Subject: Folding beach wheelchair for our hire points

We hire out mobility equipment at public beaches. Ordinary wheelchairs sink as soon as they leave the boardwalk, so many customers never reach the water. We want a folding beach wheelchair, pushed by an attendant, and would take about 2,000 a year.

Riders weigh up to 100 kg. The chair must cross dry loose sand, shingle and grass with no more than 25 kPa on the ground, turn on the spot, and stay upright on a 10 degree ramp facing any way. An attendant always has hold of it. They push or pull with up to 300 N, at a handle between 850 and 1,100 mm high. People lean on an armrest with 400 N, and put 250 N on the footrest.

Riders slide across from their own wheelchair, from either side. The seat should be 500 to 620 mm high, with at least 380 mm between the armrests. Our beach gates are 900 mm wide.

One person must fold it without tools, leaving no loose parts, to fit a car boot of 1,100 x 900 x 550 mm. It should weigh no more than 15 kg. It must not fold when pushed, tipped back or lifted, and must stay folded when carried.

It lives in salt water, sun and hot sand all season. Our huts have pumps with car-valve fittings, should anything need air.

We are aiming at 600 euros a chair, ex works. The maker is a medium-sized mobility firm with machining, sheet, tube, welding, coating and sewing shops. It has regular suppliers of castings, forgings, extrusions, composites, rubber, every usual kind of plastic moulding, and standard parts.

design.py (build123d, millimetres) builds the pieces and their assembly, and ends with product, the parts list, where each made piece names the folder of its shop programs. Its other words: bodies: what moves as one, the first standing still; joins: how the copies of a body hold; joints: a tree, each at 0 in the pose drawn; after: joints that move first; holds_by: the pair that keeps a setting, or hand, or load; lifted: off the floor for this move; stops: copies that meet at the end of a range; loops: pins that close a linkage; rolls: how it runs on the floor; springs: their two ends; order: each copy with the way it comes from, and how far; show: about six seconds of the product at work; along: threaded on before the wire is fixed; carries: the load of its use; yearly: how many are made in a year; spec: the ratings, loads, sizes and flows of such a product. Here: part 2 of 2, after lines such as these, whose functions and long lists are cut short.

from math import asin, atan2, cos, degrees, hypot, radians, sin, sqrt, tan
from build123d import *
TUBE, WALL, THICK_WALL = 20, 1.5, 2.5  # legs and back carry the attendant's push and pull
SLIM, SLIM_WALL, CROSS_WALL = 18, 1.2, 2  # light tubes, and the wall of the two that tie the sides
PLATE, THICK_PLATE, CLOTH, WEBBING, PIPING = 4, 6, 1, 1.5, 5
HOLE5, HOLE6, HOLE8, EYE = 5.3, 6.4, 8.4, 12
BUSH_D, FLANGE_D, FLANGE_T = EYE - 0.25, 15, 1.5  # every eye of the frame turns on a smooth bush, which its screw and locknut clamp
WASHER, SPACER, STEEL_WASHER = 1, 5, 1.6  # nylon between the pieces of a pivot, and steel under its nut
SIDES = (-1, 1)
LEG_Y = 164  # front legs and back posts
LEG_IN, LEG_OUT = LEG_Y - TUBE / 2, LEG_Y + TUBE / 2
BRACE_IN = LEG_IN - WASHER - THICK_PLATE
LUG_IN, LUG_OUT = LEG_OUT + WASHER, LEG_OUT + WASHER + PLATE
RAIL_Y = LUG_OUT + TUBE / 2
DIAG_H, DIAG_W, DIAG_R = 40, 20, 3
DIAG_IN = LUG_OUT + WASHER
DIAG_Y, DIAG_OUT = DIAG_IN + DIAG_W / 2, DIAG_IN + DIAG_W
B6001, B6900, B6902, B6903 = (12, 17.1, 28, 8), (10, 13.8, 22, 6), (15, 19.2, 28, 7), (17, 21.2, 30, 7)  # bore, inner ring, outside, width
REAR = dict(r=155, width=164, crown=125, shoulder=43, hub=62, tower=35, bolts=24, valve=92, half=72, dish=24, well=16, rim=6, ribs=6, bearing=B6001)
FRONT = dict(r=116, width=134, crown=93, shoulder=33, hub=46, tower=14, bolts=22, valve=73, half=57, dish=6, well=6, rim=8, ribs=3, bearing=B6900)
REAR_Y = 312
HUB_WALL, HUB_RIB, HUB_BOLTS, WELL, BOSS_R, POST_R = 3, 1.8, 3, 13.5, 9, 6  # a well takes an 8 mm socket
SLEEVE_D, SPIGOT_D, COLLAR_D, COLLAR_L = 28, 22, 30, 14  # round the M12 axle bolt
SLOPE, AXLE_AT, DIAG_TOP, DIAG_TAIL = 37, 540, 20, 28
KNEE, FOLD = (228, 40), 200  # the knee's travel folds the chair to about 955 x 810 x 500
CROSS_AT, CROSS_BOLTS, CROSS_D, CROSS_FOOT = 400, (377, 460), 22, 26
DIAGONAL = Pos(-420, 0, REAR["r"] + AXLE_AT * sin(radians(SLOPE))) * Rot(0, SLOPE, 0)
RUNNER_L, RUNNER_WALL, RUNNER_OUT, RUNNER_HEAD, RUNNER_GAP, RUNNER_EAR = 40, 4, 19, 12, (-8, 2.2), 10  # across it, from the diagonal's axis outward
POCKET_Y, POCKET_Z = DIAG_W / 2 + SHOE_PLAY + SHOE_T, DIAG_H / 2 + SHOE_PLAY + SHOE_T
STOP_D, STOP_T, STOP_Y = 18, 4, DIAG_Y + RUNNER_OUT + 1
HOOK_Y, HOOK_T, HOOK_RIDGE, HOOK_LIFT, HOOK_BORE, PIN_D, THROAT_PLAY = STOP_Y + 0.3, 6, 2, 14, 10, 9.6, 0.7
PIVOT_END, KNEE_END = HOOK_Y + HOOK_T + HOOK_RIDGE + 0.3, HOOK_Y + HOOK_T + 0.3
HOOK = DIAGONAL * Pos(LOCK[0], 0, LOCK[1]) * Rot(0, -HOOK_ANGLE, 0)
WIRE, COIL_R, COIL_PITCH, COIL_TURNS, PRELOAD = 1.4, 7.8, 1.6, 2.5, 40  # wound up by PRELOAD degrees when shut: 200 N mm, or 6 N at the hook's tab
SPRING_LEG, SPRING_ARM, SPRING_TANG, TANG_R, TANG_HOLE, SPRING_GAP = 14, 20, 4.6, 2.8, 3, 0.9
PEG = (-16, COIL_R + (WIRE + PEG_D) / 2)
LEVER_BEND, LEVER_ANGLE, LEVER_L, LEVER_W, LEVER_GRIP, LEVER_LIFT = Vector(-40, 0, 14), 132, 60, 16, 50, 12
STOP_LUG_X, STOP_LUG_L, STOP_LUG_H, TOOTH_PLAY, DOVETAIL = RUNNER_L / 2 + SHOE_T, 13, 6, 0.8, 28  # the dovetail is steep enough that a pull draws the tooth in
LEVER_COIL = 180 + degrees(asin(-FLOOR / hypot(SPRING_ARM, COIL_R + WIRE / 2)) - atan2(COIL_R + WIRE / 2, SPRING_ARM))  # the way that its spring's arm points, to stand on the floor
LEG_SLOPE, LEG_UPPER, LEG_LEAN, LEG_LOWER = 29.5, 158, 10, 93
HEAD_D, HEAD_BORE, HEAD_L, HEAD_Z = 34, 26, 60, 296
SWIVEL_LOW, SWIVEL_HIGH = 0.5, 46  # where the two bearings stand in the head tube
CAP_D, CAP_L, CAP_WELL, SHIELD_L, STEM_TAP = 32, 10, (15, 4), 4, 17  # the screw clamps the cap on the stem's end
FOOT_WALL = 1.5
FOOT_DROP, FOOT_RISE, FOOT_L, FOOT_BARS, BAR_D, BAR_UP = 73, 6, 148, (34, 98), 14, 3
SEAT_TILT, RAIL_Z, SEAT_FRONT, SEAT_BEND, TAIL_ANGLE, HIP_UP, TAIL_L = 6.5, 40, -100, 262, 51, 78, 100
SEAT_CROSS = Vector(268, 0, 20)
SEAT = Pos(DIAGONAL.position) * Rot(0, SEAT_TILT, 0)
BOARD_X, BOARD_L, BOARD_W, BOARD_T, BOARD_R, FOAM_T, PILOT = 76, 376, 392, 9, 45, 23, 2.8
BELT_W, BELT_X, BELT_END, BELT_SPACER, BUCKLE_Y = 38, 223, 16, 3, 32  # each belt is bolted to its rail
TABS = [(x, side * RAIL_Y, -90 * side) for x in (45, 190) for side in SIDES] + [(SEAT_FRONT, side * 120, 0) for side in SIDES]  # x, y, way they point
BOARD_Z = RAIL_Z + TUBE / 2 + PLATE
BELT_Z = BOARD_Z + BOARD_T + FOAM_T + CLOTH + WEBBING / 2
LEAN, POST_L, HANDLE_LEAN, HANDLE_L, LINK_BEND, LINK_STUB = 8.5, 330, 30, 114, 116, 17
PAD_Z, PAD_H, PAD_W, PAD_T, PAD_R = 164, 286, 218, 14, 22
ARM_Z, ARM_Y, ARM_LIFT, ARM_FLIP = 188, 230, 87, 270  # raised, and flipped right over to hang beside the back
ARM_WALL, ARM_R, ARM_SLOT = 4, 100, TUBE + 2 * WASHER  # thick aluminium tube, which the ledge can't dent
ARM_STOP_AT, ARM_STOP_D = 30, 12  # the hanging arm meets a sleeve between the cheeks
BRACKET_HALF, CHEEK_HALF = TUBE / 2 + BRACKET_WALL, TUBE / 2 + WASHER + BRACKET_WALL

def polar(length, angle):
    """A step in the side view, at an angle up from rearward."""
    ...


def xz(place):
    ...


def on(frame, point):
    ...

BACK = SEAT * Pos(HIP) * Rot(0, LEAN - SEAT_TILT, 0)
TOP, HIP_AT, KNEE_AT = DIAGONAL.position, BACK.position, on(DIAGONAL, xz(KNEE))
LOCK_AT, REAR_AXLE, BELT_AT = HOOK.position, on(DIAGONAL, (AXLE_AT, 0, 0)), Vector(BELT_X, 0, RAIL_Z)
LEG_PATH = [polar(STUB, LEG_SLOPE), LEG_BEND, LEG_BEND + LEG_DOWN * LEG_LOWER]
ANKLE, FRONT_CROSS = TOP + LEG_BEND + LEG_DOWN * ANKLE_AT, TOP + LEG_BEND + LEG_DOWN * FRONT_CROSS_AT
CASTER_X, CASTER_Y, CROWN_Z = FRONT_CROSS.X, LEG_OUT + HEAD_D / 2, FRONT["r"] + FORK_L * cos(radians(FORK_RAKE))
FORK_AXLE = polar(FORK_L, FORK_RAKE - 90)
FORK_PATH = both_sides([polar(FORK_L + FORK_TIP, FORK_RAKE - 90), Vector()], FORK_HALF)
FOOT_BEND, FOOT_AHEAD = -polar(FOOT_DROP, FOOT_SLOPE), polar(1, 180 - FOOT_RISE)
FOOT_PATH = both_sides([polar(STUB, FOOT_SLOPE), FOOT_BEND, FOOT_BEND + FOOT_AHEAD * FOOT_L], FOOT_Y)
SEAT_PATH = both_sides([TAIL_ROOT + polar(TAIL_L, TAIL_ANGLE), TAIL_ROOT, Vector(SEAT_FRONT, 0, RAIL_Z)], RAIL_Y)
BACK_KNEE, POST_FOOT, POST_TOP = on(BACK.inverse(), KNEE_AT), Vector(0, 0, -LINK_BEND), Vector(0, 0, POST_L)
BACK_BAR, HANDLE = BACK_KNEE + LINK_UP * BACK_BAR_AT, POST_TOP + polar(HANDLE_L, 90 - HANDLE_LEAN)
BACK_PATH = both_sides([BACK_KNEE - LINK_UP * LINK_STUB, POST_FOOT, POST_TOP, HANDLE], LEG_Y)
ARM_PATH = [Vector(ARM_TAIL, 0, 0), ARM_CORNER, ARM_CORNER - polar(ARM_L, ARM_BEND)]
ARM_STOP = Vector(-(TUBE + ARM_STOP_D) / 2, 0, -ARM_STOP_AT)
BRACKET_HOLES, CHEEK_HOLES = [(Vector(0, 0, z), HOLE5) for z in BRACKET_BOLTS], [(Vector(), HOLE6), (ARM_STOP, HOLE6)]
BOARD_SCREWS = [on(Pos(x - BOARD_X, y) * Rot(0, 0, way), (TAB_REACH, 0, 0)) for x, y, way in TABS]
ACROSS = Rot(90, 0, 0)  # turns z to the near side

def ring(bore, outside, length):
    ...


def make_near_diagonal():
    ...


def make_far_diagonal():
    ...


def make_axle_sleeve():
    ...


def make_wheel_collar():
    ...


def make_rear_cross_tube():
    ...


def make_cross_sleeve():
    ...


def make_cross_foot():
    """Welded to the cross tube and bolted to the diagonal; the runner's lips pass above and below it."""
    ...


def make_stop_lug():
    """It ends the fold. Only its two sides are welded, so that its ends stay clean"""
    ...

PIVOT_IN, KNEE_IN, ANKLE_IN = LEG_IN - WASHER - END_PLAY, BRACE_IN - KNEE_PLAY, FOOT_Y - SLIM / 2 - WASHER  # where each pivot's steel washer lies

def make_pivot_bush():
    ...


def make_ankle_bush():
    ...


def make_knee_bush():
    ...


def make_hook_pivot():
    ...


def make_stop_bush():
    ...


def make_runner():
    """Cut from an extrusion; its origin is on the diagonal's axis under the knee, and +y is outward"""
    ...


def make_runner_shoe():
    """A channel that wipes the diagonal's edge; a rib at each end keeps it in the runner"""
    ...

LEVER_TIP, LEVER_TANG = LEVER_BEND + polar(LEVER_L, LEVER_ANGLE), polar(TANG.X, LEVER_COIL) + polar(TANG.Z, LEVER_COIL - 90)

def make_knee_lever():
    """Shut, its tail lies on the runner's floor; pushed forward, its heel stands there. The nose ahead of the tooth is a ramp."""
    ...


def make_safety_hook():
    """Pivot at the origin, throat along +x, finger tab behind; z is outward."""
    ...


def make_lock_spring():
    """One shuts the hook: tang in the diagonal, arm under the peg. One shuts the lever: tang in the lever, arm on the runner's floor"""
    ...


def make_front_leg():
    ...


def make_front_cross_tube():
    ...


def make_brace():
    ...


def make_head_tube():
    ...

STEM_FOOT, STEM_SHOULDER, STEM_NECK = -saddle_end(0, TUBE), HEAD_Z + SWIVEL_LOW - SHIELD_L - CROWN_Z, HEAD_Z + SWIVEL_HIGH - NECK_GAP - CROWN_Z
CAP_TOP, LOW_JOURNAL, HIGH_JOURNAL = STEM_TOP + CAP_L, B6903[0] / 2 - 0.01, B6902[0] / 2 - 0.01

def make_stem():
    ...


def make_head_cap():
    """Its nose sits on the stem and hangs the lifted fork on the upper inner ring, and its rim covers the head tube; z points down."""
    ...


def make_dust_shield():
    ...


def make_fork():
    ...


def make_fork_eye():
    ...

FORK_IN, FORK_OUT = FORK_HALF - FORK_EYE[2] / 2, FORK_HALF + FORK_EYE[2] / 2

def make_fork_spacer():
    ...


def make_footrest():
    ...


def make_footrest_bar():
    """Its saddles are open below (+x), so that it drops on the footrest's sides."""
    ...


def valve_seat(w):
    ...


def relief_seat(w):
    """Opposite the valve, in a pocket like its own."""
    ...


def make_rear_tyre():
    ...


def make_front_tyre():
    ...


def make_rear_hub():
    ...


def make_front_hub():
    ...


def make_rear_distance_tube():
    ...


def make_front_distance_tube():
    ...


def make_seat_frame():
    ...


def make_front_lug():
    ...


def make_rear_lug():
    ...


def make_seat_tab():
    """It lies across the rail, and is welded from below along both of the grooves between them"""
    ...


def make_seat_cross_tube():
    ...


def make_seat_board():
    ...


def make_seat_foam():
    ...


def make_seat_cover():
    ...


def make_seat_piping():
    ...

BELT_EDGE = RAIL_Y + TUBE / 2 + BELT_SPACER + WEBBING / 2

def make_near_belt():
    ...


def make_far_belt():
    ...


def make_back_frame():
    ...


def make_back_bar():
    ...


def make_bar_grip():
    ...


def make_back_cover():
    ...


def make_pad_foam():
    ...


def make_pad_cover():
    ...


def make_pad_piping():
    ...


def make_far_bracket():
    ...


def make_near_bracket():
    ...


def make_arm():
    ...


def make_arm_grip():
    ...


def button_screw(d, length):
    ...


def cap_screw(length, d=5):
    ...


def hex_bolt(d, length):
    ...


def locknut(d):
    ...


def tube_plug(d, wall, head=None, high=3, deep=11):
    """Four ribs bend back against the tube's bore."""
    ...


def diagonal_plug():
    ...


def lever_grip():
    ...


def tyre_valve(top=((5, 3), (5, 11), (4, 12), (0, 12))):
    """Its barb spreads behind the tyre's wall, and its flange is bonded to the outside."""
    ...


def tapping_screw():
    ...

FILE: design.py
def buckle_half(length, slots):
    """Half of a side-release buckle, from the joint along +x."""
    with BuildPart() as half:
        with BuildSketch(Plane.XZ):
            Polygon((0, -4.25), (length - 12, -4.25), (length - 4, -2), (length, -2), (length, 2), (length - 4, 2), (length - 12, 4.25), (0, 4.25), align=None)
        extrude(amount=21.75, both=True)
        with Locations(*[(length - 6 - 8 * k, 0) for k in range(slots)]):
            Box(4, BELT_W + 1, 9, mode=Mode.SUBTRACT)
        if slots == 1:  # the socket's finger bays
            with Locations((17, 25), (17, -25)):
                Hole(9)
    return half.part


# ---- Places of the copies

def pair(frame, y):
    return [frame * Pos(0, side * y, 0) for side in SIDES]


def outward(point, y):
    """On a crosswise axis, near side then far side, with z pointing out of the chair."""
    return [Pos(point.X, side * y, point.Z) * Rot(-90 * side, 0, 0) for side in SIDES]

def inward(point, y):
    return [place * Rot(180, 0, 0) for place in outward(point, y)]


def each(places, *others):
    """Every place of the others, within each of places."""
    return [place * other for place in places for other in others]


def stack(facing, point, *ys):
    return [facing(point, y)[k] for k in (0, 1) for y in ys]


def ends(path):
    return [Plane(tip, z_dir=tip - before).location for tip, before in ((path[0], path[1]), (path[-1], path[-2]))]


def on_bracket(facing, holes, y):
    return [p for place, d in holes for p in facing(on(ARM_FRAME, place), y)]


def hub_faces(w, depth):
    return Pos(0, 0, w["half"] - depth), Rot(180, 0, 0) * Pos(0, 0, w["half"] - depth)


DIAGONALS, LEGS = pair(DIAGONAL, DIAG_Y), pair(Pos(TOP), LEG_Y)
RUNNERS = [place * Pos(KNEE[0], 0) * Rot(0, 0, turn) for place, turn in zip(DIAGONALS, (180, 0))]
LEVER = DIAGONALS[0] * Pos(xz(KNEE))
COILS = [HOOK * Pos(0, -DIAG_OUT - SPRING_GAP) * Rot(0, 180, 0) * ACROSS, LEVER * Pos(0, PLATE / 2 + SPRING_GAP) * Rot(0, -LEVER_COIL, 0) * ACROSS.inverse()]
CASTERS, HEADS = pair(Pos(CASTER_X, 0, CROWN_Z), CASTER_Y), pair(Pos(CASTER_X, 0, HEAD_Z), CASTER_Y)
FRONT_AXLES = each(CASTERS, Pos(FORK_AXLE) * ACROSS)
FRONT_WHEELS = [FRONT_AXLES[0] * Rot(0, 0, 225), FRONT_AXLES[1] * Rot(180, 0, 0)]
REAR_WHEELS = outward(REAR_AXLE, REAR_Y)
ARM_FRAME = BACK * Pos(0, 0, ARM_Z)
ARMS = [place * Rot(0, lift, 0) for place, lift in zip(pair(ARM_FRAME, ARM_Y), (ARM_LIFT, 0))]
CUSHION, PAD = SEAT * Pos(BOARD_X, 0, BOARD_Z + BOARD_T), BACK * Pos(TUBE / 2, 0, PAD_Z) * Rot(0, -90, 0)
BUCKLE = SEAT * Pos(BELT_X, BUCKLE_Y, BELT_Z + 3.75)
CROSS, BELT_OUT = DIAGONAL * Pos(CROSS_AT, 0), BELT_EDGE + WEBBING / 2

if __name__ == "__main__":
    nut5, nut6, nut10, nut12 = (locknut(d) for d in (5, 6, 10, 12))
    nylon, spacer, steel = ring(EYE + 0.2, 20, WASHER), ring(EYE + 0.2, 18, SPACER), ring(HOLE6, 18, STEEL_WASHER)
    plug, valve, relief, m6x35, m6x40, m6x60 = tube_plug(TUBE, WALL), tyre_valve(), tyre_valve(((6, 4), (0, 4))), *(button_screw(6, length) for length in (35, 40, 60))
    inner, outer = (lambda b: ring(b[0], b[1], b[3])), (lambda b: ring(b[1], b[2], b[3]))
    low_swivels, high_swivels = each(HEADS, Pos(0, 0, SWIVEL_LOW)), each(HEADS, Pos(0, 0, SWIVEL_HIGH))
    rear_bearings, front_bearings = each(REAR_WHEELS, *hub_faces(REAR, B6001[3])), each(FRONT_WHEELS, *hub_faces(FRONT, B6900[3]))
    cross_bolts, belt_bolt = [on(DIAGONAL, (x, 0, 0)) for x in CROSS_BOLTS], on(SEAT, BELT_AT)

    def at(places, piece):
        return [place * piece for place in places]

    def hub_bolts(wheels, w, face):
        return each(wheels, *[Rot(0, 0, 360 / HUB_BOLTS * k) * Pos(w["bolts"], 0) * hub_faces(w, w["well"])[face] for k in range(HUB_BOLTS)])

    assembly = Compound(children=[
        DIAGONALS[0] * make_near_diagonal(),  # Near diagonal-1
        DIAGONALS[1] * make_far_diagonal(),  # Far diagonal-1
        *at(each(DIAGONALS, Pos(-DIAG_TOP, 0) * Rot(0, -90, 0), Pos(AXLE_AT + DIAG_TAIL, 0) * Rot(0, 90, 0)), diagonal_plug()),  # Diagonal plug
        *at(each(DIAGONALS, Pos(KNEE[0] + FOLD + STOP_LUG_X, 0, DIAG_H / 2)), make_stop_lug()),  # Stop lug
        *at(outward(REAR_AXLE, DIAG_IN), make_axle_sleeve()),  # Axle sleeve
        CROSS * make_rear_cross_tube(),  # Rear cross tube-1
        *at(pair(CROSS, DIAG_IN - THICK_PLATE / 2), make_cross_foot()),  # Cross foot
        *at([p for c in cross_bolts for p in outward(c, DIAG_IN)], make_cross_sleeve()),  # Cross sleeve
        *at([p for c in cross_bolts for p in outward(c, DIAG_OUT)], m6x35),  # Cross bolt
        *at([p for c in cross_bolts for p in inward(c, DIAG_IN - THICK_PLATE)], nut6),  # Cross nut
        *at(inward(TOP, DIAG_OUT + FLANGE_T) + inward(HIP_AT, DIAG_OUT + FLANGE_T), make_pivot_bush()),  # Pivot bush
        *at(outward(TOP, DIAG_OUT + FLANGE_T), m6x60),  # Top bolt
        *at(stack(inward, TOP, DIAG_IN, LUG_IN, LEG_IN), nylon),  # Top washer
        *at(inward(TOP, PIVOT_IN), steel),  # Top steel washer
        *at(inward(TOP, PIVOT_IN - STEEL_WASHER), nut6),  # Top nut
        inward(LOCK_AT, PIVOT_END)[0] * make_hook_pivot(),  # Hook pivot-1
        outward(LOCK_AT, PIVOT_END)[0] * ring(HOLE6, 12, STEEL_WASHER),  # Hook washer-1
        outward(LOCK_AT, PIVOT_END + STEEL_WASHER)[0] * button_screw(6, 50),  # Hook bolt-1
        inward(LOCK_AT, STOP_Y)[1] * make_stop_bush(),  # Stop bush-1
        outward(LOCK_AT, STOP_Y)[1] * m6x40,  # Stop bolt-1
        *at(inward(LOCK_AT, DIAG_IN), nut6),  # Stop nut
        HOOK * Pos(0, -HOOK_Y) * ACROSS * make_safety_hook(),  # Safety hook-1
        *at(COILS, make_lock_spring()),  # Lock spring
        *at(RUNNERS, make_runner()),  # Runner
        *at(each(RUNNERS, *[Rot(flip, 0, 0) * Pos(0, 0, -POCKET_Z) for flip in (180, 0)]), make_runner_shoe()),  # Runner shoe
        LEVER * make_knee_lever(),  # Knee lever-1
        LEVER * Pos(LEVER_TIP) * Rot(0, 90 - LEVER_ANGLE, 0) * lever_grip(),  # Lever grip-1
        *at(inward(KNEE_AT, KNEE_END), make_knee_bush()),  # Knee bush
        *at(outward(KNEE_AT, KNEE_END), cap_screw(80, 6)),  # Knee bolt
        *at(stack(inward, KNEE_AT, LUG_IN, LEG_IN), nylon),  # Knee washer
        *at(inward(KNEE_AT, KNEE_IN), steel),  # Knee steel washer
        *at(inward(KNEE_AT, KNEE_IN - STEEL_WASHER), nut6),  # Knee nut

        *at(pair(Pos(ANKLE), BRACE_IN + THICK_PLATE / 2), make_brace()),  # Brace
        *at(LEGS, make_front_leg()),  # Front leg
        *at(each(LEGS, *ends(LEG_PATH)), tube_plug(TUBE, THICK_WALL)),  # Leg plug
        Pos(FRONT_CROSS) * Rot(0, LEG_LEAN, 0) * make_front_cross_tube(),  # Front cross tube-1
        *at(HEADS, make_head_tube()),  # Head tube
        *at(low_swivels, outer(B6903)),  # Lower outer ring
        *at(low_swivels, inner(B6903)),  # Lower inner ring
        *at(high_swivels, outer(B6902)),  # Upper outer ring
        *at(high_swivels, inner(B6902)),  # Upper inner ring
        *at(inward(ANKLE, LEG_OUT + FLANGE_T), make_ankle_bush()),  # Ankle bush
        *at(outward(ANKLE, LEG_OUT + FLANGE_T), button_screw(6, 65)),  # Ankle bolt
        *at(inward(ANKLE, BRACE_IN), spacer),  # Ankle spacer
        *at(stack(inward, ANKLE, LEG_IN, ANKLE_IN + WASHER), nylon),  # Ankle washer
        *at(inward(ANKLE, ANKLE_IN), steel),  # Ankle steel washer
        *at(inward(ANKLE, ANKLE_IN - STEEL_WASHER), nut6),  # Ankle nut
        Pos(ANKLE) * make_footrest(),  # Footrest-1
        *at([Pos(ANKLE + FOOT_BEND + FOOT_AHEAD * x) * Rot(0, 90 + FOOT_RISE, 0) * Pos(-BAR_UP, 0) for x in FOOT_BARS], make_footrest_bar()),  # Footrest bar
        *at(each([Pos(ANKLE)], *ends(FOOT_PATH)), tube_plug(SLIM, FOOT_WALL)),  # Footrest plug
        *at(CASTERS, make_fork()),  # Fork
        *at(CASTERS, make_stem()),  # Stem
        *at(each(CASTERS, Pos(0, 0, STEM_SHOULDER)), make_dust_shield()),  # Dust shield
        *at(each(CASTERS, Pos(0, 0, CAP_TOP) * Rot(180, 0, 0)), make_head_cap()),  # Head cap
        *at(each(CASTERS, Pos(0, 0, CAP_TOP - CAP_WELL[1])), button_screw(8, 20)),  # Stem screw
        *at(each(CASTERS, *ends(FORK_PATH)), plug),  # Fork plug
        *at(each(FRONT_AXLES, *[Rot(flip, 0, 0) * Pos(0, 0, FORK_IN) for flip in (0, 180)]), make_fork_eye()),  # Fork eye
        *at(each(FRONT_AXLES, Rot(180, 0, 0) * Pos(0, 0, FORK_OUT)), hex_bolt(10, 210)),  # Front axle
        *at(each(FRONT_AXLES, Pos(0, 0, FORK_OUT)), nut10),  # Front axle nut
        *at(each(FRONT_AXLES, *[Rot(flip, 0, 0) * Pos(0, 0, -FORK_IN) for flip in (180, 0)]), make_fork_spacer()),  # Fork spacer
        *at(FRONT_WHEELS, make_front_tyre()),  # Front tyre
        *at(each(FRONT_WHEELS, Pos(valve_seat(FRONT))), valve),  # Front valve
        *at(each(FRONT_WHEELS, Pos(relief_seat(FRONT))), relief),  # Front relief valve
        *at(each(FRONT_WHEELS, *hub_faces(FRONT, FRONT["half"])), make_front_hub()),  # Front hub
        *at(hub_bolts(FRONT_WHEELS, FRONT, 0), cap_screw(110)),  # Front hub bolt
        *at(hub_bolts(FRONT_WHEELS, FRONT, 1), nut5),  # Front hub nut
        *at(front_bearings, outer(B6900)),  # Front outer ring
        *at(front_bearings, inner(B6900)),  # Front inner ring
        *at(each(FRONT_WHEELS, Pos(0, 0, B6900[3] - FRONT["half"])), make_front_distance_tube()),  # Front distance tube
        *at(outward(REAR_AXLE, REAR_Y + REAR["half"] + COLLAR_L), hex_bolt(12, 240)),  # Rear axle
        *at(inward(REAR_AXLE, REAR_Y + REAR["half"] + COLLAR_L), make_wheel_collar()),  # Wheel collar
        *at(inward(REAR_AXLE, DIAG_IN), ring(13, 24, 2.5)),  # Rear axle washer
        *at(inward(REAR_AXLE, DIAG_IN - 2.5), nut12),  # Rear axle nut
        *at(REAR_WHEELS, make_rear_tyre()),  # Rear tyre
        *at(each(REAR_WHEELS, Pos(valve_seat(REAR))), valve),  # Rear valve
        *at(each(REAR_WHEELS, Pos(relief_seat(REAR))), relief),  # Rear relief valve
        *at(each(REAR_WHEELS, *hub_faces(REAR, REAR["half"])), make_rear_hub()),  # Rear hub
        *at(hub_bolts(REAR_WHEELS, REAR, 0), cap_screw(120)),  # Rear hub bolt
        *at(hub_bolts(REAR_WHEELS, REAR, 1), nut5),  # Rear hub nut
        *at(rear_bearings, outer(B6001)),  # Rear outer ring
        *at(rear_bearings, inner(B6001)),  # Rear inner ring
        *at(each(REAR_WHEELS, Pos(0, 0, B6001[3] - REAR["half"])), make_rear_distance_tube()),  # Rear distance tube
        SEAT * make_seat_frame(),  # Seat frame-1
        *at(pair(SEAT, LUG_IN + PLATE / 2), make_front_lug()),  # Front lug
        *at(pair(SEAT * Pos(SEAT_CROSS), LUG_IN + PLATE / 2), make_rear_lug()),  # Rear lug
        SEAT * Pos(SEAT_CROSS) * make_seat_cross_tube(),  # Seat cross tube-1
        *at([SEAT * Pos(x, y, BOARD_Z - PLATE / 2) * Rot(0, 0, way) * ACROSS for x, y, way in TABS], make_seat_tab()),  # Seat tab
        *at(each([SEAT], *ends(SEAT_PATH)), plug),  # Seat plug
        *at(outward(HIP_AT, DIAG_OUT + FLANGE_T), m6x60),  # Hip bolt
        *at(outward(HIP_AT, LEG_OUT), spacer),  # Hip spacer
        *at(stack(inward, HIP_AT, DIAG_OUT, LEG_IN), nylon),  # Hip washer
        *at(inward(HIP_AT, PIVOT_IN), steel),  # Hip steel washer
        *at(inward(HIP_AT, PIVOT_IN - STEEL_WASHER), nut6),  # Hip nut
        *at(outward(belt_bolt, RAIL_Y + TUBE / 2), ring(HOLE6, 18, BELT_SPACER)),  # Belt spacer
        *at(outward(belt_bolt, BELT_OUT), steel),  # Belt washer
        *at(outward(belt_bolt, BELT_OUT + STEEL_WASHER), m6x35),  # Belt bolt
        *at(inward(belt_bolt, LUG_OUT), nut6),  # Belt nut
        SEAT * Pos(BELT_X, 0) * make_near_belt(),  # Near belt-1
        SEAT * Pos(BELT_X, 0) * Rot(0, 0, 180) * make_far_belt(),  # Far belt-1
        BUCKLE * Rot(0, 0, -90) * buckle_half(41, 1),  # Buckle socket-1
        BUCKLE * Rot(0, 0, 90) * buckle_half(22, 2),  # Buckle plug-1
        CUSHION * Pos(0, 0, -BOARD_T) * make_seat_board(),  # Seat board-1
        CUSHION * make_seat_foam(),  # Seat foam-1
        CUSHION * make_seat_cover(),  # Seat cover-1
        CUSHION * Pos(0, 0, PIPING / 2 - BOARD_T) * make_seat_piping(),  # Seat piping-1
        *at([CUSHION * Pos(p) * Rot(180, 0, 0) * Pos(0, 0, BOARD_T + PLATE) for p in BOARD_SCREWS], tapping_screw()),  # Board screw
        BACK * make_back_frame(),  # Back frame-1
        *at(each([BACK], *ends(BACK_PATH)), tube_plug(TUBE, THICK_WALL, deep=8)),  # Back plug
        Plane(on(BACK, BACK_BAR), x_dir=(0, 1, 0), z_dir=on(BACK, BACK_BAR) - KNEE_AT).location * Rot(0, 0, 90) * make_back_bar(),  # Back bar-1
        *at(outward(on(BACK, BACK_BAR), LEG_OUT), button_screw(6, 30)),  # Back bar screw
        *at([place * Rot(0, HANDLE_LEAN, 0) * Rot(0, 0, turn) for place, turn in zip(pair(BACK * Pos(HANDLE), LEG_Y), (0, 180))], make_bar_grip()),  # Bar grip
        BACK * make_back_cover(),  # Back cover-1
        PAD * make_pad_foam(),  # Pad foam-1
        PAD * make_pad_cover(),  # Pad cover-1
        PAD * Pos(0, 0, PIPING / 2) * Rot(0, 0, 180) * make_pad_piping(),  # Pad piping-1
        BACK * Pos(0, -LEG_Y, ARM_Z) * make_near_bracket(),  # Near bracket-1
        BACK * Pos(0, LEG_Y, ARM_Z) * make_far_bracket(),  # Far bracket-1
        *at(on_bracket(inward, BRACKET_HOLES, LEG_Y - BRACKET_HALF), cap_screw(35)),  # Bracket bolt
        *at(on_bracket(outward, BRACKET_HOLES, LEG_Y + BRACKET_HALF), nut5),  # Bracket nut
        *at(on_bracket(outward, CHEEK_HOLES, ARM_Y + CHEEK_HALF), m6x40),  # Arm bolt
        *at(on_bracket(inward, CHEEK_HOLES, ARM_Y - CHEEK_HALF), nut6),  # Arm nut
        *at(stack(outward, ARM_FRAME.position, ARM_Y + TUBE / 2, ARM_Y - TUBE / 2 - WASHER), ring(HOLE6, 12, WASHER)),  # Arm washer
        *at(outward(on(ARM_FRAME, ARM_STOP), ARM_Y - ARM_SLOT / 2), ring(HOLE6, ARM_STOP_D, ARM_SLOT)),  # Arm stop
        *at(ARMS, make_arm()),  # Arm
        *at(ARMS, make_arm_grip()),  # Arm grip
        *at(each(ARMS, ends(ARM_PATH)[0]), tube_plug(TUBE, ARM_WALL, deep=6)),  # Arm plug
        *at(each(ARMS, ends(ARM_PATH)[1]), tube_plug(TUBE, ARM_WALL, 26, 5)),  # Arm cap
    ])

# ---- The product

STEEL, ALUMINIUM, PAINT, BLACK = "structural steel S355", "aluminium 6061-T6", "#101012 paint", "black plastic"
MADE = {  # (material, finish): pieces
    (STEEL, PAINT): ["Rear cross tube", "Cross foot", "Knee lever", "Front leg", "Front cross tube", "Head tube", "Footrest", "Footrest bar",
                     "Seat frame", "Front lug", "Rear lug", "Seat cross tube", "Seat tab", "Back frame"],  # phosphated under an epoxy powder
    ("stainless steel 304", PAINT): ["Fork", "Fork eye", "Stem"],
    ("alloy steel 42CrMo4", "#e0282a paint"): ["Safety hook"],
    (ALUMINIUM, PAINT): ["Near diagonal", "Far diagonal", "Stop lug", "Brace", "Back bar", "Fork spacer", "Wheel collar"],
    (ALUMINIUM, "#101012 anodised aluminium"): ["Runner", "Axle sleeve", "Head cap", "Arm"],
    (ALUMINIUM, "anodised aluminium"): ["Cross sleeve", "Dust shield", "Front distance tube", "Rear distance tube"],
    ("aluminium A356", PAINT): ["Near bracket", "Far bracket"],
    ("stainless steel 304", "stainless steel"): ["Pivot bush", "Ankle bush", "Knee bush", "Hook pivot", "Stop bush"],  # cold-drawn bar
    ("stainless spring steel 301", "stainless steel"): ["Lock spring"],
    ("acetal (POM)", BLACK): ["Runner shoe"],
    ("PVC", "#a9b2b8 plastic"): ["Front tyre", "Rear tyre"],
    ("PP-GF30", "#c8c8cc plastic"): ["Front hub", "Rear hub"],  # UV-stabilised; the glass keeps the bearings tight on hot sand
    ("plywood", "plywood"): ["Seat board"],
    ("foam", "#26282b foam"): ["Seat foam", "Pad foam", "Bar grip", "Arm grip"],
    ("fabric", "#16171c fabric"): ["Seat cover", "Pad cover", "Back cover", "Near belt", "Far belt", "Seat piping", "Pad piping"],
}
STAINLESS = {  # screws and nuts are A4-80, bearings are sealed
    "ISO7380 M6x30": ["Back bar screw"], "ISO7380 M8x20": ["Stem screw"],  # with a locking patch on their threads
    "ISO7380 M6x35": ["Cross bolt", "Belt bolt"], "ISO7380 M6x40": ["Arm bolt", "Stop bolt"], "ISO7380 M6x50": ["Hook bolt"],
    "ISO7380 M6x60": ["Top bolt", "Hip bolt"], "ISO7380 M6x65": ["Ankle bolt"], "ISO4762 M6x80": ["Knee bolt"],
    "ISO4762 M5x35": ["Bracket bolt"], "ISO4762 M5x110": ["Front hub bolt"], "ISO4762 M5x120": ["Rear hub bolt"], "TAPPING 4.2x13": ["Board screw"],
    "ISO7040 M5": ["Bracket nut", "Front hub nut", "Rear hub nut"], "ISO7040 M10": ["Front axle nut"], "ISO7040 M12": ["Rear axle nut"],
    "ISO7040 M6": ["Cross nut", "Stop nut", "Arm nut", "Belt nut", "Top nut", "Hip nut", "Knee nut", "Ankle nut"],
    "ISO7089 M6": ["Hook washer"], "ISO7089 M12": ["Rear axle washer"],
    "large or penny washer ISO7093 M6, 18 x 1.6": ["Top steel washer", "Hip steel washer", "Knee steel washer", "Ankle steel washer", "Belt washer"],
    "BEARING 6903": ["Lower outer ring", "Lower inner ring"], "BEARING 6902": ["Upper outer ring", "Upper inner ring"],
    "BEARING 6900": ["Front outer ring", "Front inner ring"], "BEARING 6001": ["Rear outer ring", "Rear inner ring"],
}
AXLES = {"Front axle": (10, 1.5, 210, 45), "Rear axle": (12, 1.75, 240, 49)}  # size, pitch, length and length of thread: all bearings sit on the plain shanks
PLASTIC = {
    ("plastic washer M6, 6.4 x 12 x 1, thin, nylon", "nylon"): ["Arm washer"],
    ("plastic washer M12, 12.2 x 20 x 1, thin, nylon", "nylon"): ["Top washer", "Hip washer", "Knee washer", "Ankle washer"],
    ("round spacer M12 x 5, bore 12.2, outside 18, nylon", "nylon"): ["Hip spacer", "Ankle spacer"],
    ("round spacer M6 x 3, bore 6.4, outside 18, nylon", "nylon"): ["Belt spacer"],
    ("ribbed plug for tube 40 x 20 x 1-3", "polyethylene"): ["Diagonal plug"],
    ("tube end plug or cap, plug for tube dia. 20 x 1-2", "polyethylene"): ["Seat plug", "Fork plug"],
    ("ribbed plug for tube dia. 20 x 2-3", "polyethylene"): ["Leg plug", "Back plug"],
    ("ribbed plug for tube dia. 20 x 3-5", "polyethylene"): ["Arm plug"],
    ("ribbed plug for tube dia. 18 x 1-2", "polyethylene"): ["Footrest plug"],
    ("ribbed handlebar end plug for tube dia. 20 x 3-5, head 26", "polyethylene"): ["Arm cap"],
    ("flat handle grip for bar 16 x 4, dipped vinyl", "PVC"): ["Lever grip"],
    ("lap-belt buckle for 38 webbing, side release", "pom"): ["Buckle socket", "Buckle plug"],
    ("tyre valve 8V1, short, push-in, with cap", "rubber"): ["Front valve", "Rear valve"],
    ("pressure relief valve for inflatables, opens at 20 kPa, push-in", "rubber"): ["Front relief valve", "Rear relief valve"],
}


def male(d, pitch, start, end):
    return [{"male": True, "d": d, "pitch": pitch, "from": [0, 0, start], "to": [0, 0, end]}]


BRIGHT = {"material": "stainless steel", "finish": "stainless steel"}
pieces = {name: {"folder": name.lower().replace(" ", "_"), "material": material, "finish": finish} for (material, finish), names in MADE.items() for name in names}
pieces |= {name: {"bought": part, **BRIGHT} for part, names in STAINLESS.items() for name in names}
pieces |= {name: {"bought": f"hexagon bolt DIN 931 M{d}x{length} A4-80", **BRIGHT, "threads": male(d, pitch, thread - length, -length)} for name, (d, pitch, length, thread) in AXLES.items()}
pieces |= {name: {"bought": part, "material": material, "finish": BLACK} for (part, material), names in PLASTIC.items() for name in names}
pieces["Arm stop"] = {"bought": "aluminium round spacer M6 x 22, plain, outside 12", "material": "aluminium", "finish": "plain aluminium"}
pieces["Lock spring"]["flexible"] = True


def n(name, *numbers):
    return [f"{name}-{k}" for k in numbers]


def two(*names):
    return [copy for name in names for copy in n(name, 1, 2)]


def side(k, *names, each=1):
    """The copies on the near (0) or far (1) side, of pieces that have so many on each."""
    return [copy for name in names for copy in n(name, *range(k * each + 1, (k + 1) * each + 1))]


def wheel(k, end):
    return side(k, f"{end} tyre", f"{end} valve", f"{end} relief valve") + side(k, f"{end} hub", f"{end} outer ring", each=2) + side(k, f"{end} hub bolt", f"{end} hub nut", each=HUB_BOLTS)


def joined(how, first, others):
    return [[first, other, how] for other in others]


def paired(how, firsts, seconds):
    return [[firsts[k * len(firsts) // len(seconds)], second, how] for k, second in enumerate(seconds)]


def put(copies, way=None, travel=60, **more):
    step = {"put": [copies] if isinstance(copies, str) else copies, **more}
    return step if way is None else step | {"from": tuple(Vector(way)), "travel": travel}


def group(name, steps, way=None, travel=60, **more):
    return [{"group": name, "steps": steps}, put("@" + name, way, travel, **more)]


def from_outside(copies, travel=80):
    return [put(copy, (0, SIDES[k % 2], 0), travel) for k, copy in enumerate(copies)]


def from_inside(copies, travel=25):
    return [put(copy, (0, -SIDES[k % 2], 0), travel) for k, copy in enumerate(copies)]


def plugged(copies, places):
    return [put(copy, on(place, (0, 0, 1)) - place.position, 20) for copy, place in zip(copies, places)]


def wheel_steps(k, end, out):
    hubs, rings = side(k, f"{end} hub", each=2), zip(side(k, f"{end} outer ring", each=2), side(k, f"{end} inner ring", each=2))
    return [put(side(k, f"{end} tyre")), put(side(k, f"{end} valve", f"{end} relief valve"), out, 30), put(hubs[0], out, 100), put(hubs[1], -out, 100),
            put(side(k, f"{end} hub bolt", each=HUB_BOLTS), out, 160), put(side(k, f"{end} hub nut", each=HUB_BOLTS), -out, 30),
            put(side(k, f"{end} distance tube"), out, 160), *[put(list(bearing), way, 30) for bearing, way in zip(rings, (out, -out))]]


def caster_steps(k):
    fork = [put(side(k, "Fork")), put(side(k, "Stem"), UP), *from_outside(side(k, "Fork eye", each=2), 30), *plugged(side(k, "Fork plug", each=2), each([CASTERS[k]], *ends(FORK_PATH)))]
    return [*group(f"{NEAR_FAR[k]} fork", [*fork, put(side(k, "Dust shield"), UP, 80)], -UP, 80), put(side(k, "Head cap"), UP, 20), put(side(k, "Stem screw"), UP, 30),
            *group(f"{NEAR_FAR[k]} front wheel", wheel_steps(k, "Front", Y * SIDES[k]) + from_outside(side(k, "Fork spacer", each=2)), -UP, 200),
            put(side(k, "Front axle"), Y, 215), put(side(k, "Front axle nut"), -Y, 30)]

def runner_steps(k):
    shoes = [put(shoe, path=[tuple(OFF_SLOPE * 8 * way), tuple(DOWN_SLOPE * 50)]) for shoe, way in zip(side(k, "Runner shoe", each=2), SIDES)]
    return group(f"{NEAR_FAR[k]} runner", [put(side(k, "Runner")), *shoes], -DOWN_SLOPE, KNEE[0] + DIAG_TOP + RUNNER_L)


def bolted(pivot):
    return [*from_outside(two(f"{pivot} bolt"), 90), *from_inside(two(f"{pivot} steel washer", f"{pivot} nut"))]

def hinge(name, base, point, **more):
    return {"name": name, "type": "hinge", "on": base, "moves": name, "at": tuple(point), "axis": (0, 1, 0), **more}


NEAR_FAR, X, Y, UP = ("near", "far"), Vector(1, 0, 0), Vector(0, 1, 0), Vector(0, 0, 1)
DOWN_SLOPE, OFF_SLOPE, OFF_SEAT, BEHIND = polar(1, -SLOPE), polar(1, 90 - SLOPE), polar(1, 90 - SEAT_TILT), polar(1, -LEAN)
BOTH_DIAGONALS, BRACKETS = ([f"Near {name}-1", f"Far {name}-1"] for name in ("diagonal", "bracket"))
SEAT_TABS, FOOT_LIFT = side(0, "Seat tab", each=len(TABS)), 109
LOCKS_FREE, LOCKS_SHUT = {"hook": HOOK_LIFT, "lever": LEVER_LIFT}, {"hook": 0, "lever": 0}  # a hand frees one at each end of the fold; the other rides in by its ramp
FOLD_READY = {**LOCKS_FREE, "footrest": FOOT_LIFT, "far arm": ARM_LIFT, "near caster": 180, "far caster": 180}

bodies = {
    "rear frame": BOTH_DIAGONALS,
    "legs": ["Front cross tube-1", *two("Front leg", "Head tube", "Lower outer ring", "Upper outer ring", "Ankle bush", "Ankle bolt", "Ankle spacer", "Ankle steel washer", "Ankle nut"),
             *side(0, "Leg plug", "Ankle washer", each=4)],
    "footrest": ["Footrest-1", *two("Footrest bar", "Footrest plug")],
    "seat": [*side(0, "Seat frame", "Seat cross tube", "Near belt", "Far belt", "Buckle socket", "Buckle plug", "Seat board", "Seat foam", "Seat cover", "Seat piping"),
             *two("Front lug", "Rear lug", "Seat plug", "Hip bolt", "Hip spacer", "Hip steel washer", "Hip nut", "Belt spacer", "Belt washer", "Belt bolt", "Belt nut"),
             *n("Pivot bush", 3, 4), *side(0, "Hip washer", each=4), *SEAT_TABS, *side(0, "Board screw", each=len(TABS))],
    "back": [*side(0, "Back frame", "Back bar", "Back cover", "Pad foam", "Pad cover", "Pad piping"), *BRACKETS, *two("Back plug", "Back bar screw", "Bar grip", "Arm stop"),
             *side(0, "Bracket bolt", "Bracket nut", "Arm bolt", "Arm nut", "Arm washer", each=4)],
    "hook": ["Safety hook-1"],
    "lever": ["Knee lever-1", "Lever grip-1"],
}
for k, name in enumerate(NEAR_FAR):
    bodies |= {
        f"{name} knee": side(k, "Runner", "Knee bush", "Knee bolt", "Knee steel washer", "Knee nut") + side(k, "Runner shoe", "Knee washer", each=2),
        f"{name} brace": side(k, "Brace"),
        f"{name} arm": side(k, "Arm", "Arm grip", "Arm plug", "Arm cap"),
        f"{name} caster": side(k, "Fork", "Stem", "Dust shield", "Head cap", "Stem screw", "Lower inner ring", "Upper inner ring", "Front axle", "Front axle nut", "Front distance tube")
        + side(k, "Fork eye", "Fork plug", "Fork spacer", "Front inner ring", each=2),
        f"{name} front wheel": wheel(k, "Front"),
        f"{name} rear wheel": wheel(k, "Rear"),
    }

product = {
    "name": "Folding beach wheelchair",
    "yearly": 2000,
    "pieces": pieces,
    "bodies": bodies,
    "joins": [  # welds are MIG in steel, and TIG in stainless steel and aluminium
        *paired("press", BOTH_DIAGONALS, two("Axle sleeve")), *paired("weld", BOTH_DIAGONALS, two("Stop lug")), *joined("weld", "Rear cross tube-1", two("Cross foot")),
        *joined("weld", "Front cross tube-1", two("Front leg")), *paired("weld", two("Front leg"), two("Head tube")), *paired("weld", two("Fork"), two("Stem")),
        *paired("weld", two("Fork"), n("Fork eye", 1, 2, 3, 4)), *joined("weld", "Footrest-1", two("Footrest bar")),
        *joined("weld", "Seat frame-1", two("Front lug", "Rear lug") + SEAT_TABS), *joined("weld", "Seat cross tube-1", two("Rear lug")),
        *paired("press", BOTH_DIAGONALS, n("Diagonal plug", 1, 2, 3, 4)), *paired("press", two("Front leg"), n("Leg plug", 1, 2, 3, 4)), *paired("press", two("Fork"), n("Fork plug", 1, 2, 3, 4)),
        *joined("press", "Footrest-1", two("Footrest plug")), *joined("press", "Seat frame-1", two("Seat plug")), *joined("press", "Back frame-1", two("Back plug", "Bar grip")),
        *[join for part in ("Arm plug", "Arm cap", "Arm grip") for join in paired("press", two("Arm"), two(part))], ["Knee lever-1", "Lever grip-1", "glue"],
        *[join for part in ("Lower outer ring", "Upper outer ring") for join in paired("press", two("Head tube"), two(part))],
        *[join for end in ("Front", "Rear") for join in paired("press", n(f"{end} hub", 1, 2, 3, 4), n(f"{end} outer ring", 1, 2, 3, 4)) + paired("glue", two(f"{end} tyre"), two(f"{end} valve"))
          + paired("glue", two(f"{end} tyre"), two(f"{end} relief valve"))],
        *joined("glue", "Seat board-1", ["Seat foam-1", "Seat cover-1"]), ["Seat cover-1", "Seat piping-1", "sew"],
        ["Back cover-1", "Pad cover-1", "sew"], ["Pad cover-1", "Pad piping-1", "sew"],
        ["Near belt-1", "Buckle socket-1", "sew"], ["Far belt-1", "Buckle plug-1", "sew"],  # the far belt is reeved so that it can be set, and a stitched stopper keeps its plug on
    ],
    "joints": [
        {"name": "fold", "type": "slide", "on": "rear frame", "moves": "near knee", "at": tuple(KNEE_AT - Y * DIAG_Y), "axis": tuple(DOWN_SLOPE), "range": [0, FOLD],
         "after": FOLD_READY, "lifted": True, "holds_by": ["Safety hook-1", "Knee bush-1"]},  # the hook locks it open and the lever folded; a hand guides and tips the chair only in between
        {"name": "far knee", "type": "slide", "on": "rear frame", "moves": "far knee", "at": tuple(KNEE_AT + Y * DIAG_Y), "axis": tuple(DOWN_SLOPE)},
        hinge("hook", "rear frame", LOCK_AT - Y * HOOK_Y, axis=(0, -1, 0), range=[0, HOOK_LIFT]), hinge("lever", "near knee", LEVER.position, axis=(0, -1, 0), range=[0, LEVER_LIFT]),
        hinge("legs", "rear frame", TOP), hinge("seat", "rear frame", TOP), hinge("back", "seat", HIP_AT),
        *[hinge(f"{name} brace", "legs", ANKLE + Y * s * BRACE_IN) for name, s in zip(NEAR_FAR, SIDES)],
        hinge("footrest", "legs", ANKLE, range=[0, FOOT_LIFT], holds_by=["Ankle washer-2", "Footrest-1"]),  # the locknuts set the friction, here and at the arms
        hinge("near arm", "back", ARMS[0].position, range=[-ARM_LIFT, ARM_FLIP - ARM_LIFT], holds_by=["Arm washer-1", "Arm-1"]),
        hinge("far arm", "back", ARMS[1].position, range=[0, ARM_FLIP], holds_by=["Arm washer-3", "Arm-2"]),
        *[hinge(f"{name} caster", "legs", place.position, axis=(0, 0, 1)) for name, place in zip(NEAR_FAR, HEADS)],
        *[hinge(f"{name} front wheel", f"{name} caster", place.position) for name, place in zip(NEAR_FAR, FRONT_AXLES)],
        *[hinge(f"{name} rear wheel", "rear frame", place.position) for name, place in zip(NEAR_FAR, REAR_WHEELS)],
    ],
    "loops": [{"between": [link, f"{name} knee"], "at": tuple(KNEE_AT + Y * s * y), "axis": (0, 1, 0)}
              for name, s in zip(NEAR_FAR, SIDES) for link, y in (("back", LEG_Y), (f"{name} brace", BRACE_IN))],
    "stops": [
        {"joint": "fold", "at": 0, "between": ["Runner-1", "Hook pivot-1"]}, {"joint": "fold", "at": FOLD, "between": ["Runner shoe-1", "Stop lug-1"]},
        *[{"joint": "hook", "at": lift, "between": ["Safety hook-1", BOTH_DIAGONALS[0]]} for lift in (0, HOOK_LIFT)],
        *[{"joint": "lever", "at": lift, "between": ["Knee lever-1", "Runner-1"]} for lift in (0, LEVER_LIFT)],
        {"joint": "footrest", "at": 0, "between": ["Footrest-1", "Front cross tube-1"]}, {"joint": "footrest", "at": FOOT_LIFT, "between": ["Footrest-1", "Seat piping-1"]},
        {"joint": "near arm", "at": -ARM_LIFT, "between": ["Arm-1", "Near bracket-1"]}, {"joint": "near arm", "at": ARM_FLIP - ARM_LIFT, "between": ["Arm-1", "Arm stop-1"]},
        {"joint": "far arm", "at": 0, "between": ["Arm-2", "Far bracket-1"]}, {"joint": "far arm", "at": ARM_FLIP, "between": ["Arm-2", "Arm stop-2"]},
    ],
    "springs": [{"copy": f"Lock spring-{k + 1}", "from": [tang, tuple(on(COILS[k], (SPRING_LEG, COIL_R, -SPRING_GAP)))], "to": [arm, tuple(on(COILS[k], (reach, -COIL_R, COIL_PITCH * COIL_TURNS)))]}
                for k, (tang, arm, reach) in enumerate((("rear frame", "hook", -PEG[0]), ("lever", "near knee", SPRING_ARM)))],
    "rolls": {"along": [-1, 0, 0], "wheels": [[f"{name} {end.lower()} wheel", f"{end} tyre-{k + 1}"] for end in ("Front", "Rear") for k, name in enumerate(NEAR_FAR)]},
    "order": [  # each frame is welded in a jig and coated before its plugs, bolts and bearings go in
        *group("near diagonal", [put(BOTH_DIAGONALS[0]), put("Stop lug-1", OFF_SLOPE), put("Axle sleeve-1", -Y, 70), put(n("Cross sleeve", 1, 3), Y, 25)]),
        *group("rear cross member", [put("Rear cross tube-1"), *from_outside(two("Cross foot"), 20)], Y),
        *group("far diagonal", [put(BOTH_DIAGONALS[1]), put("Stop lug-2", OFF_SLOPE), put("Axle sleeve-2", Y, 70), put(n("Cross sleeve", 2, 4), -Y, 25)], Y),
        *from_outside(n("Cross bolt", 1, 2, 3, 4)), *from_inside(n("Cross nut", 1, 2, 3, 4)),
        *runner_steps(0), *runner_steps(1), put("Lock spring-1", -Y), *from_outside(["Hook pivot-1", "Stop bush-1"], 40),
        put(n("Diagonal plug", 1, 3), -DOWN_SLOPE, 20), put(n("Diagonal plug", 2, 4), DOWN_SLOPE, 20),
        *group("front frame", [
            put("Front cross tube-1"), *from_outside(two("Front leg"), 30), *from_outside(two("Head tube"), 30), *plugged(n("Leg plug", 1, 2, 3, 4), each(LEGS, *ends(LEG_PATH))),
            *[put(side(k, f"{end} outer ring", f"{end} inner ring"), way) for k in (0, 1) for end, way in (("Lower", -UP), ("Upper", UP))]], -X, 100),
        *group("seat frame", [
            put("Seat frame-1"), *from_inside(two("Front lug", "Rear lug")), put("Seat cross tube-1", -UP), put(SEAT_TABS, OFF_SEAT),
            *plugged(two("Seat plug"), each([SEAT], *ends(SEAT_PATH))),
            *group("cushion", [put("Seat board-1"), put("Seat foam-1", OFF_SEAT), put("Seat cover-1", OFF_SEAT), put("Seat piping-1", OFF_SEAT)], OFF_SEAT, 80),
            put(side(0, "Board screw", each=len(TABS)), -OFF_SEAT, 25),
            put(["Buckle socket-1", "Buckle plug-1"], OFF_SEAT), put(["Near belt-1", "Far belt-1"], in_place="threaded"),
            put(two("Belt spacer"), -OFF_SEAT), *from_outside(two("Belt washer", "Belt bolt")), *from_inside(two("Belt nut"))], UP, 120),
        put(n("Top washer", 1, 2, 4, 5), -X), *from_outside(two("Pivot bush")), *from_inside(n("Top washer", 3, 6)), *bolted("Top"),
        *group("back", [
            put("Back frame-1"), put(two("Bar grip"), along="Back frame-1"),
            *group("back upholstery", [put("Back cover-1"), put("Pad foam-1", -BEHIND), put("Pad cover-1", -BEHIND), put("Pad piping-1", -BEHIND)], along="Back frame-1"),
            *plugged(two("Back plug"), each([BACK], *ends(BACK_PATH))), put("Back bar-1", on(BACK, BACK_KNEE) - on(BACK, POST_FOOT), 100), *from_outside(two("Back bar screw")),
            put(BRACKETS, -BEHIND), *from_inside(n("Bracket bolt", 1, 2, 3, 4), 40),
            *[put(n("Bracket nut", k + 1, k + 3), path=[(0, 8 * s, 0), tuple(BEHIND * 40)]) for k, s in enumerate(SIDES)]], X, 250),
        put(two("Hip spacer"), X), *from_outside(n("Hip washer", 1, 3) + n("Pivot bush", 3, 4)), *from_inside(n("Hip washer", 2, 4)), *bolted("Hip"),
        *group("lever", [put("Knee lever-1"), put("Lever grip-1", polar(1, LEVER_ANGLE - SLOPE)), put("Lock spring-2", Y)], DOWN_SLOPE, 110),
        put(n("Knee washer", 1, 3), OFF_SLOPE - DOWN_SLOPE), *from_outside(two("Knee bush")), *from_inside(n("Knee washer", 2, 4) + two("Brace")), *bolted("Knee"),
        put("Safety hook-1", -Y, turn={"at": tuple(LOCK_AT), "axis": (0, -1, 0), "angle": HOOK_LIFT}), put("Hook washer-1", -Y),
        *from_outside(["Hook bolt-1", "Stop bolt-1"]), *from_inside(two("Stop nut")),
        *caster_steps(0), *caster_steps(1), put(n("Ankle washer", 1, 3), -X), *from_inside(two("Ankle spacer")),
        *group("footrest", [put("Footrest-1"), put(two("Footrest bar"), polar(1, 90 - FOOT_RISE)), *plugged(two("Footrest plug"), each([Pos(ANKLE)], *ends(FOOT_PATH)))], -X, 100),
        *from_outside(two("Ankle bush")), *from_inside(n("Ankle washer", 2, 4)), *bolted("Ankle"),
        *[step for k, name in enumerate(NEAR_FAR) for step in group(f"{name} arm", [
            put(side(k, "Arm")), put(side(k, "Arm grip"), along=f"Arm-{k + 1}"), *plugged(side(k, "Arm plug", "Arm cap"), each([ARMS[k]], *ends(ARM_PATH)))], polar(1, 90 - LEAN), 100)],
        put(n("Arm washer", 1, 2, 3, 4) + two("Arm stop"), BEHIND), put(n("Arm nut", 1, 2, 3, 4), BEHIND), *from_outside(n("Arm bolt", 1, 2, 3, 4)),
        *[step for k, name in enumerate(NEAR_FAR) for step in group(f"{name} rear wheel", wheel_steps(k, "Rear", Y * SIDES[k]), Y * SIDES[k], 200)],
        *from_outside(two("Wheel collar", "Rear axle"), 245), *from_inside(two("Rear axle washer", "Rear axle nut"), 40),  # a rear wheel comes off by this nut, and has no quick release
    ],
    "show": [
        {"move": {"roll": 400}, "seconds": 1.2},
        {"move": FOLD_READY, "seconds": 1.2},
        {"move": {"fold": FOLD}, "seconds": 1.5},
        {"move": LOCKS_SHUT, "seconds": 0.5},
        {"move": LOCKS_FREE, "seconds": 0.5},
        {"move": {"fold": 0}, "seconds": 1.3},
        {"move": {**LOCKS_SHUT, "footrest": 0, "near arm": -ARM_LIFT, "far arm": 0, "near caster": 0, "far caster": 0}, "seconds": 1.2},
    ],
    "carries": [{"on": ["Seat cover-1"], "newtons": 1000}],
    "spec": {"size": [940, 810, 1040], "grams": 16800, "use": "vehicle, outdoor", "loads": [
        {"on": "Arm grip-2", "newtons": 400, "way": [0, 0, -1], "at": tuple(on(ARMS[1], (-185, 0, 0)))},
        {"on": "Back frame-1", "newtons": 300, "way": [-1, 0, 0], "at": tuple(on(BACK, HANDLE))},
        {"on": "Footrest-1", "newtons": 250, "way": [0, 0, -1], "at": tuple(ANKLE + FOOT_BEND + FOOT_AHEAD * FOOT_BARS[1])}]},
}
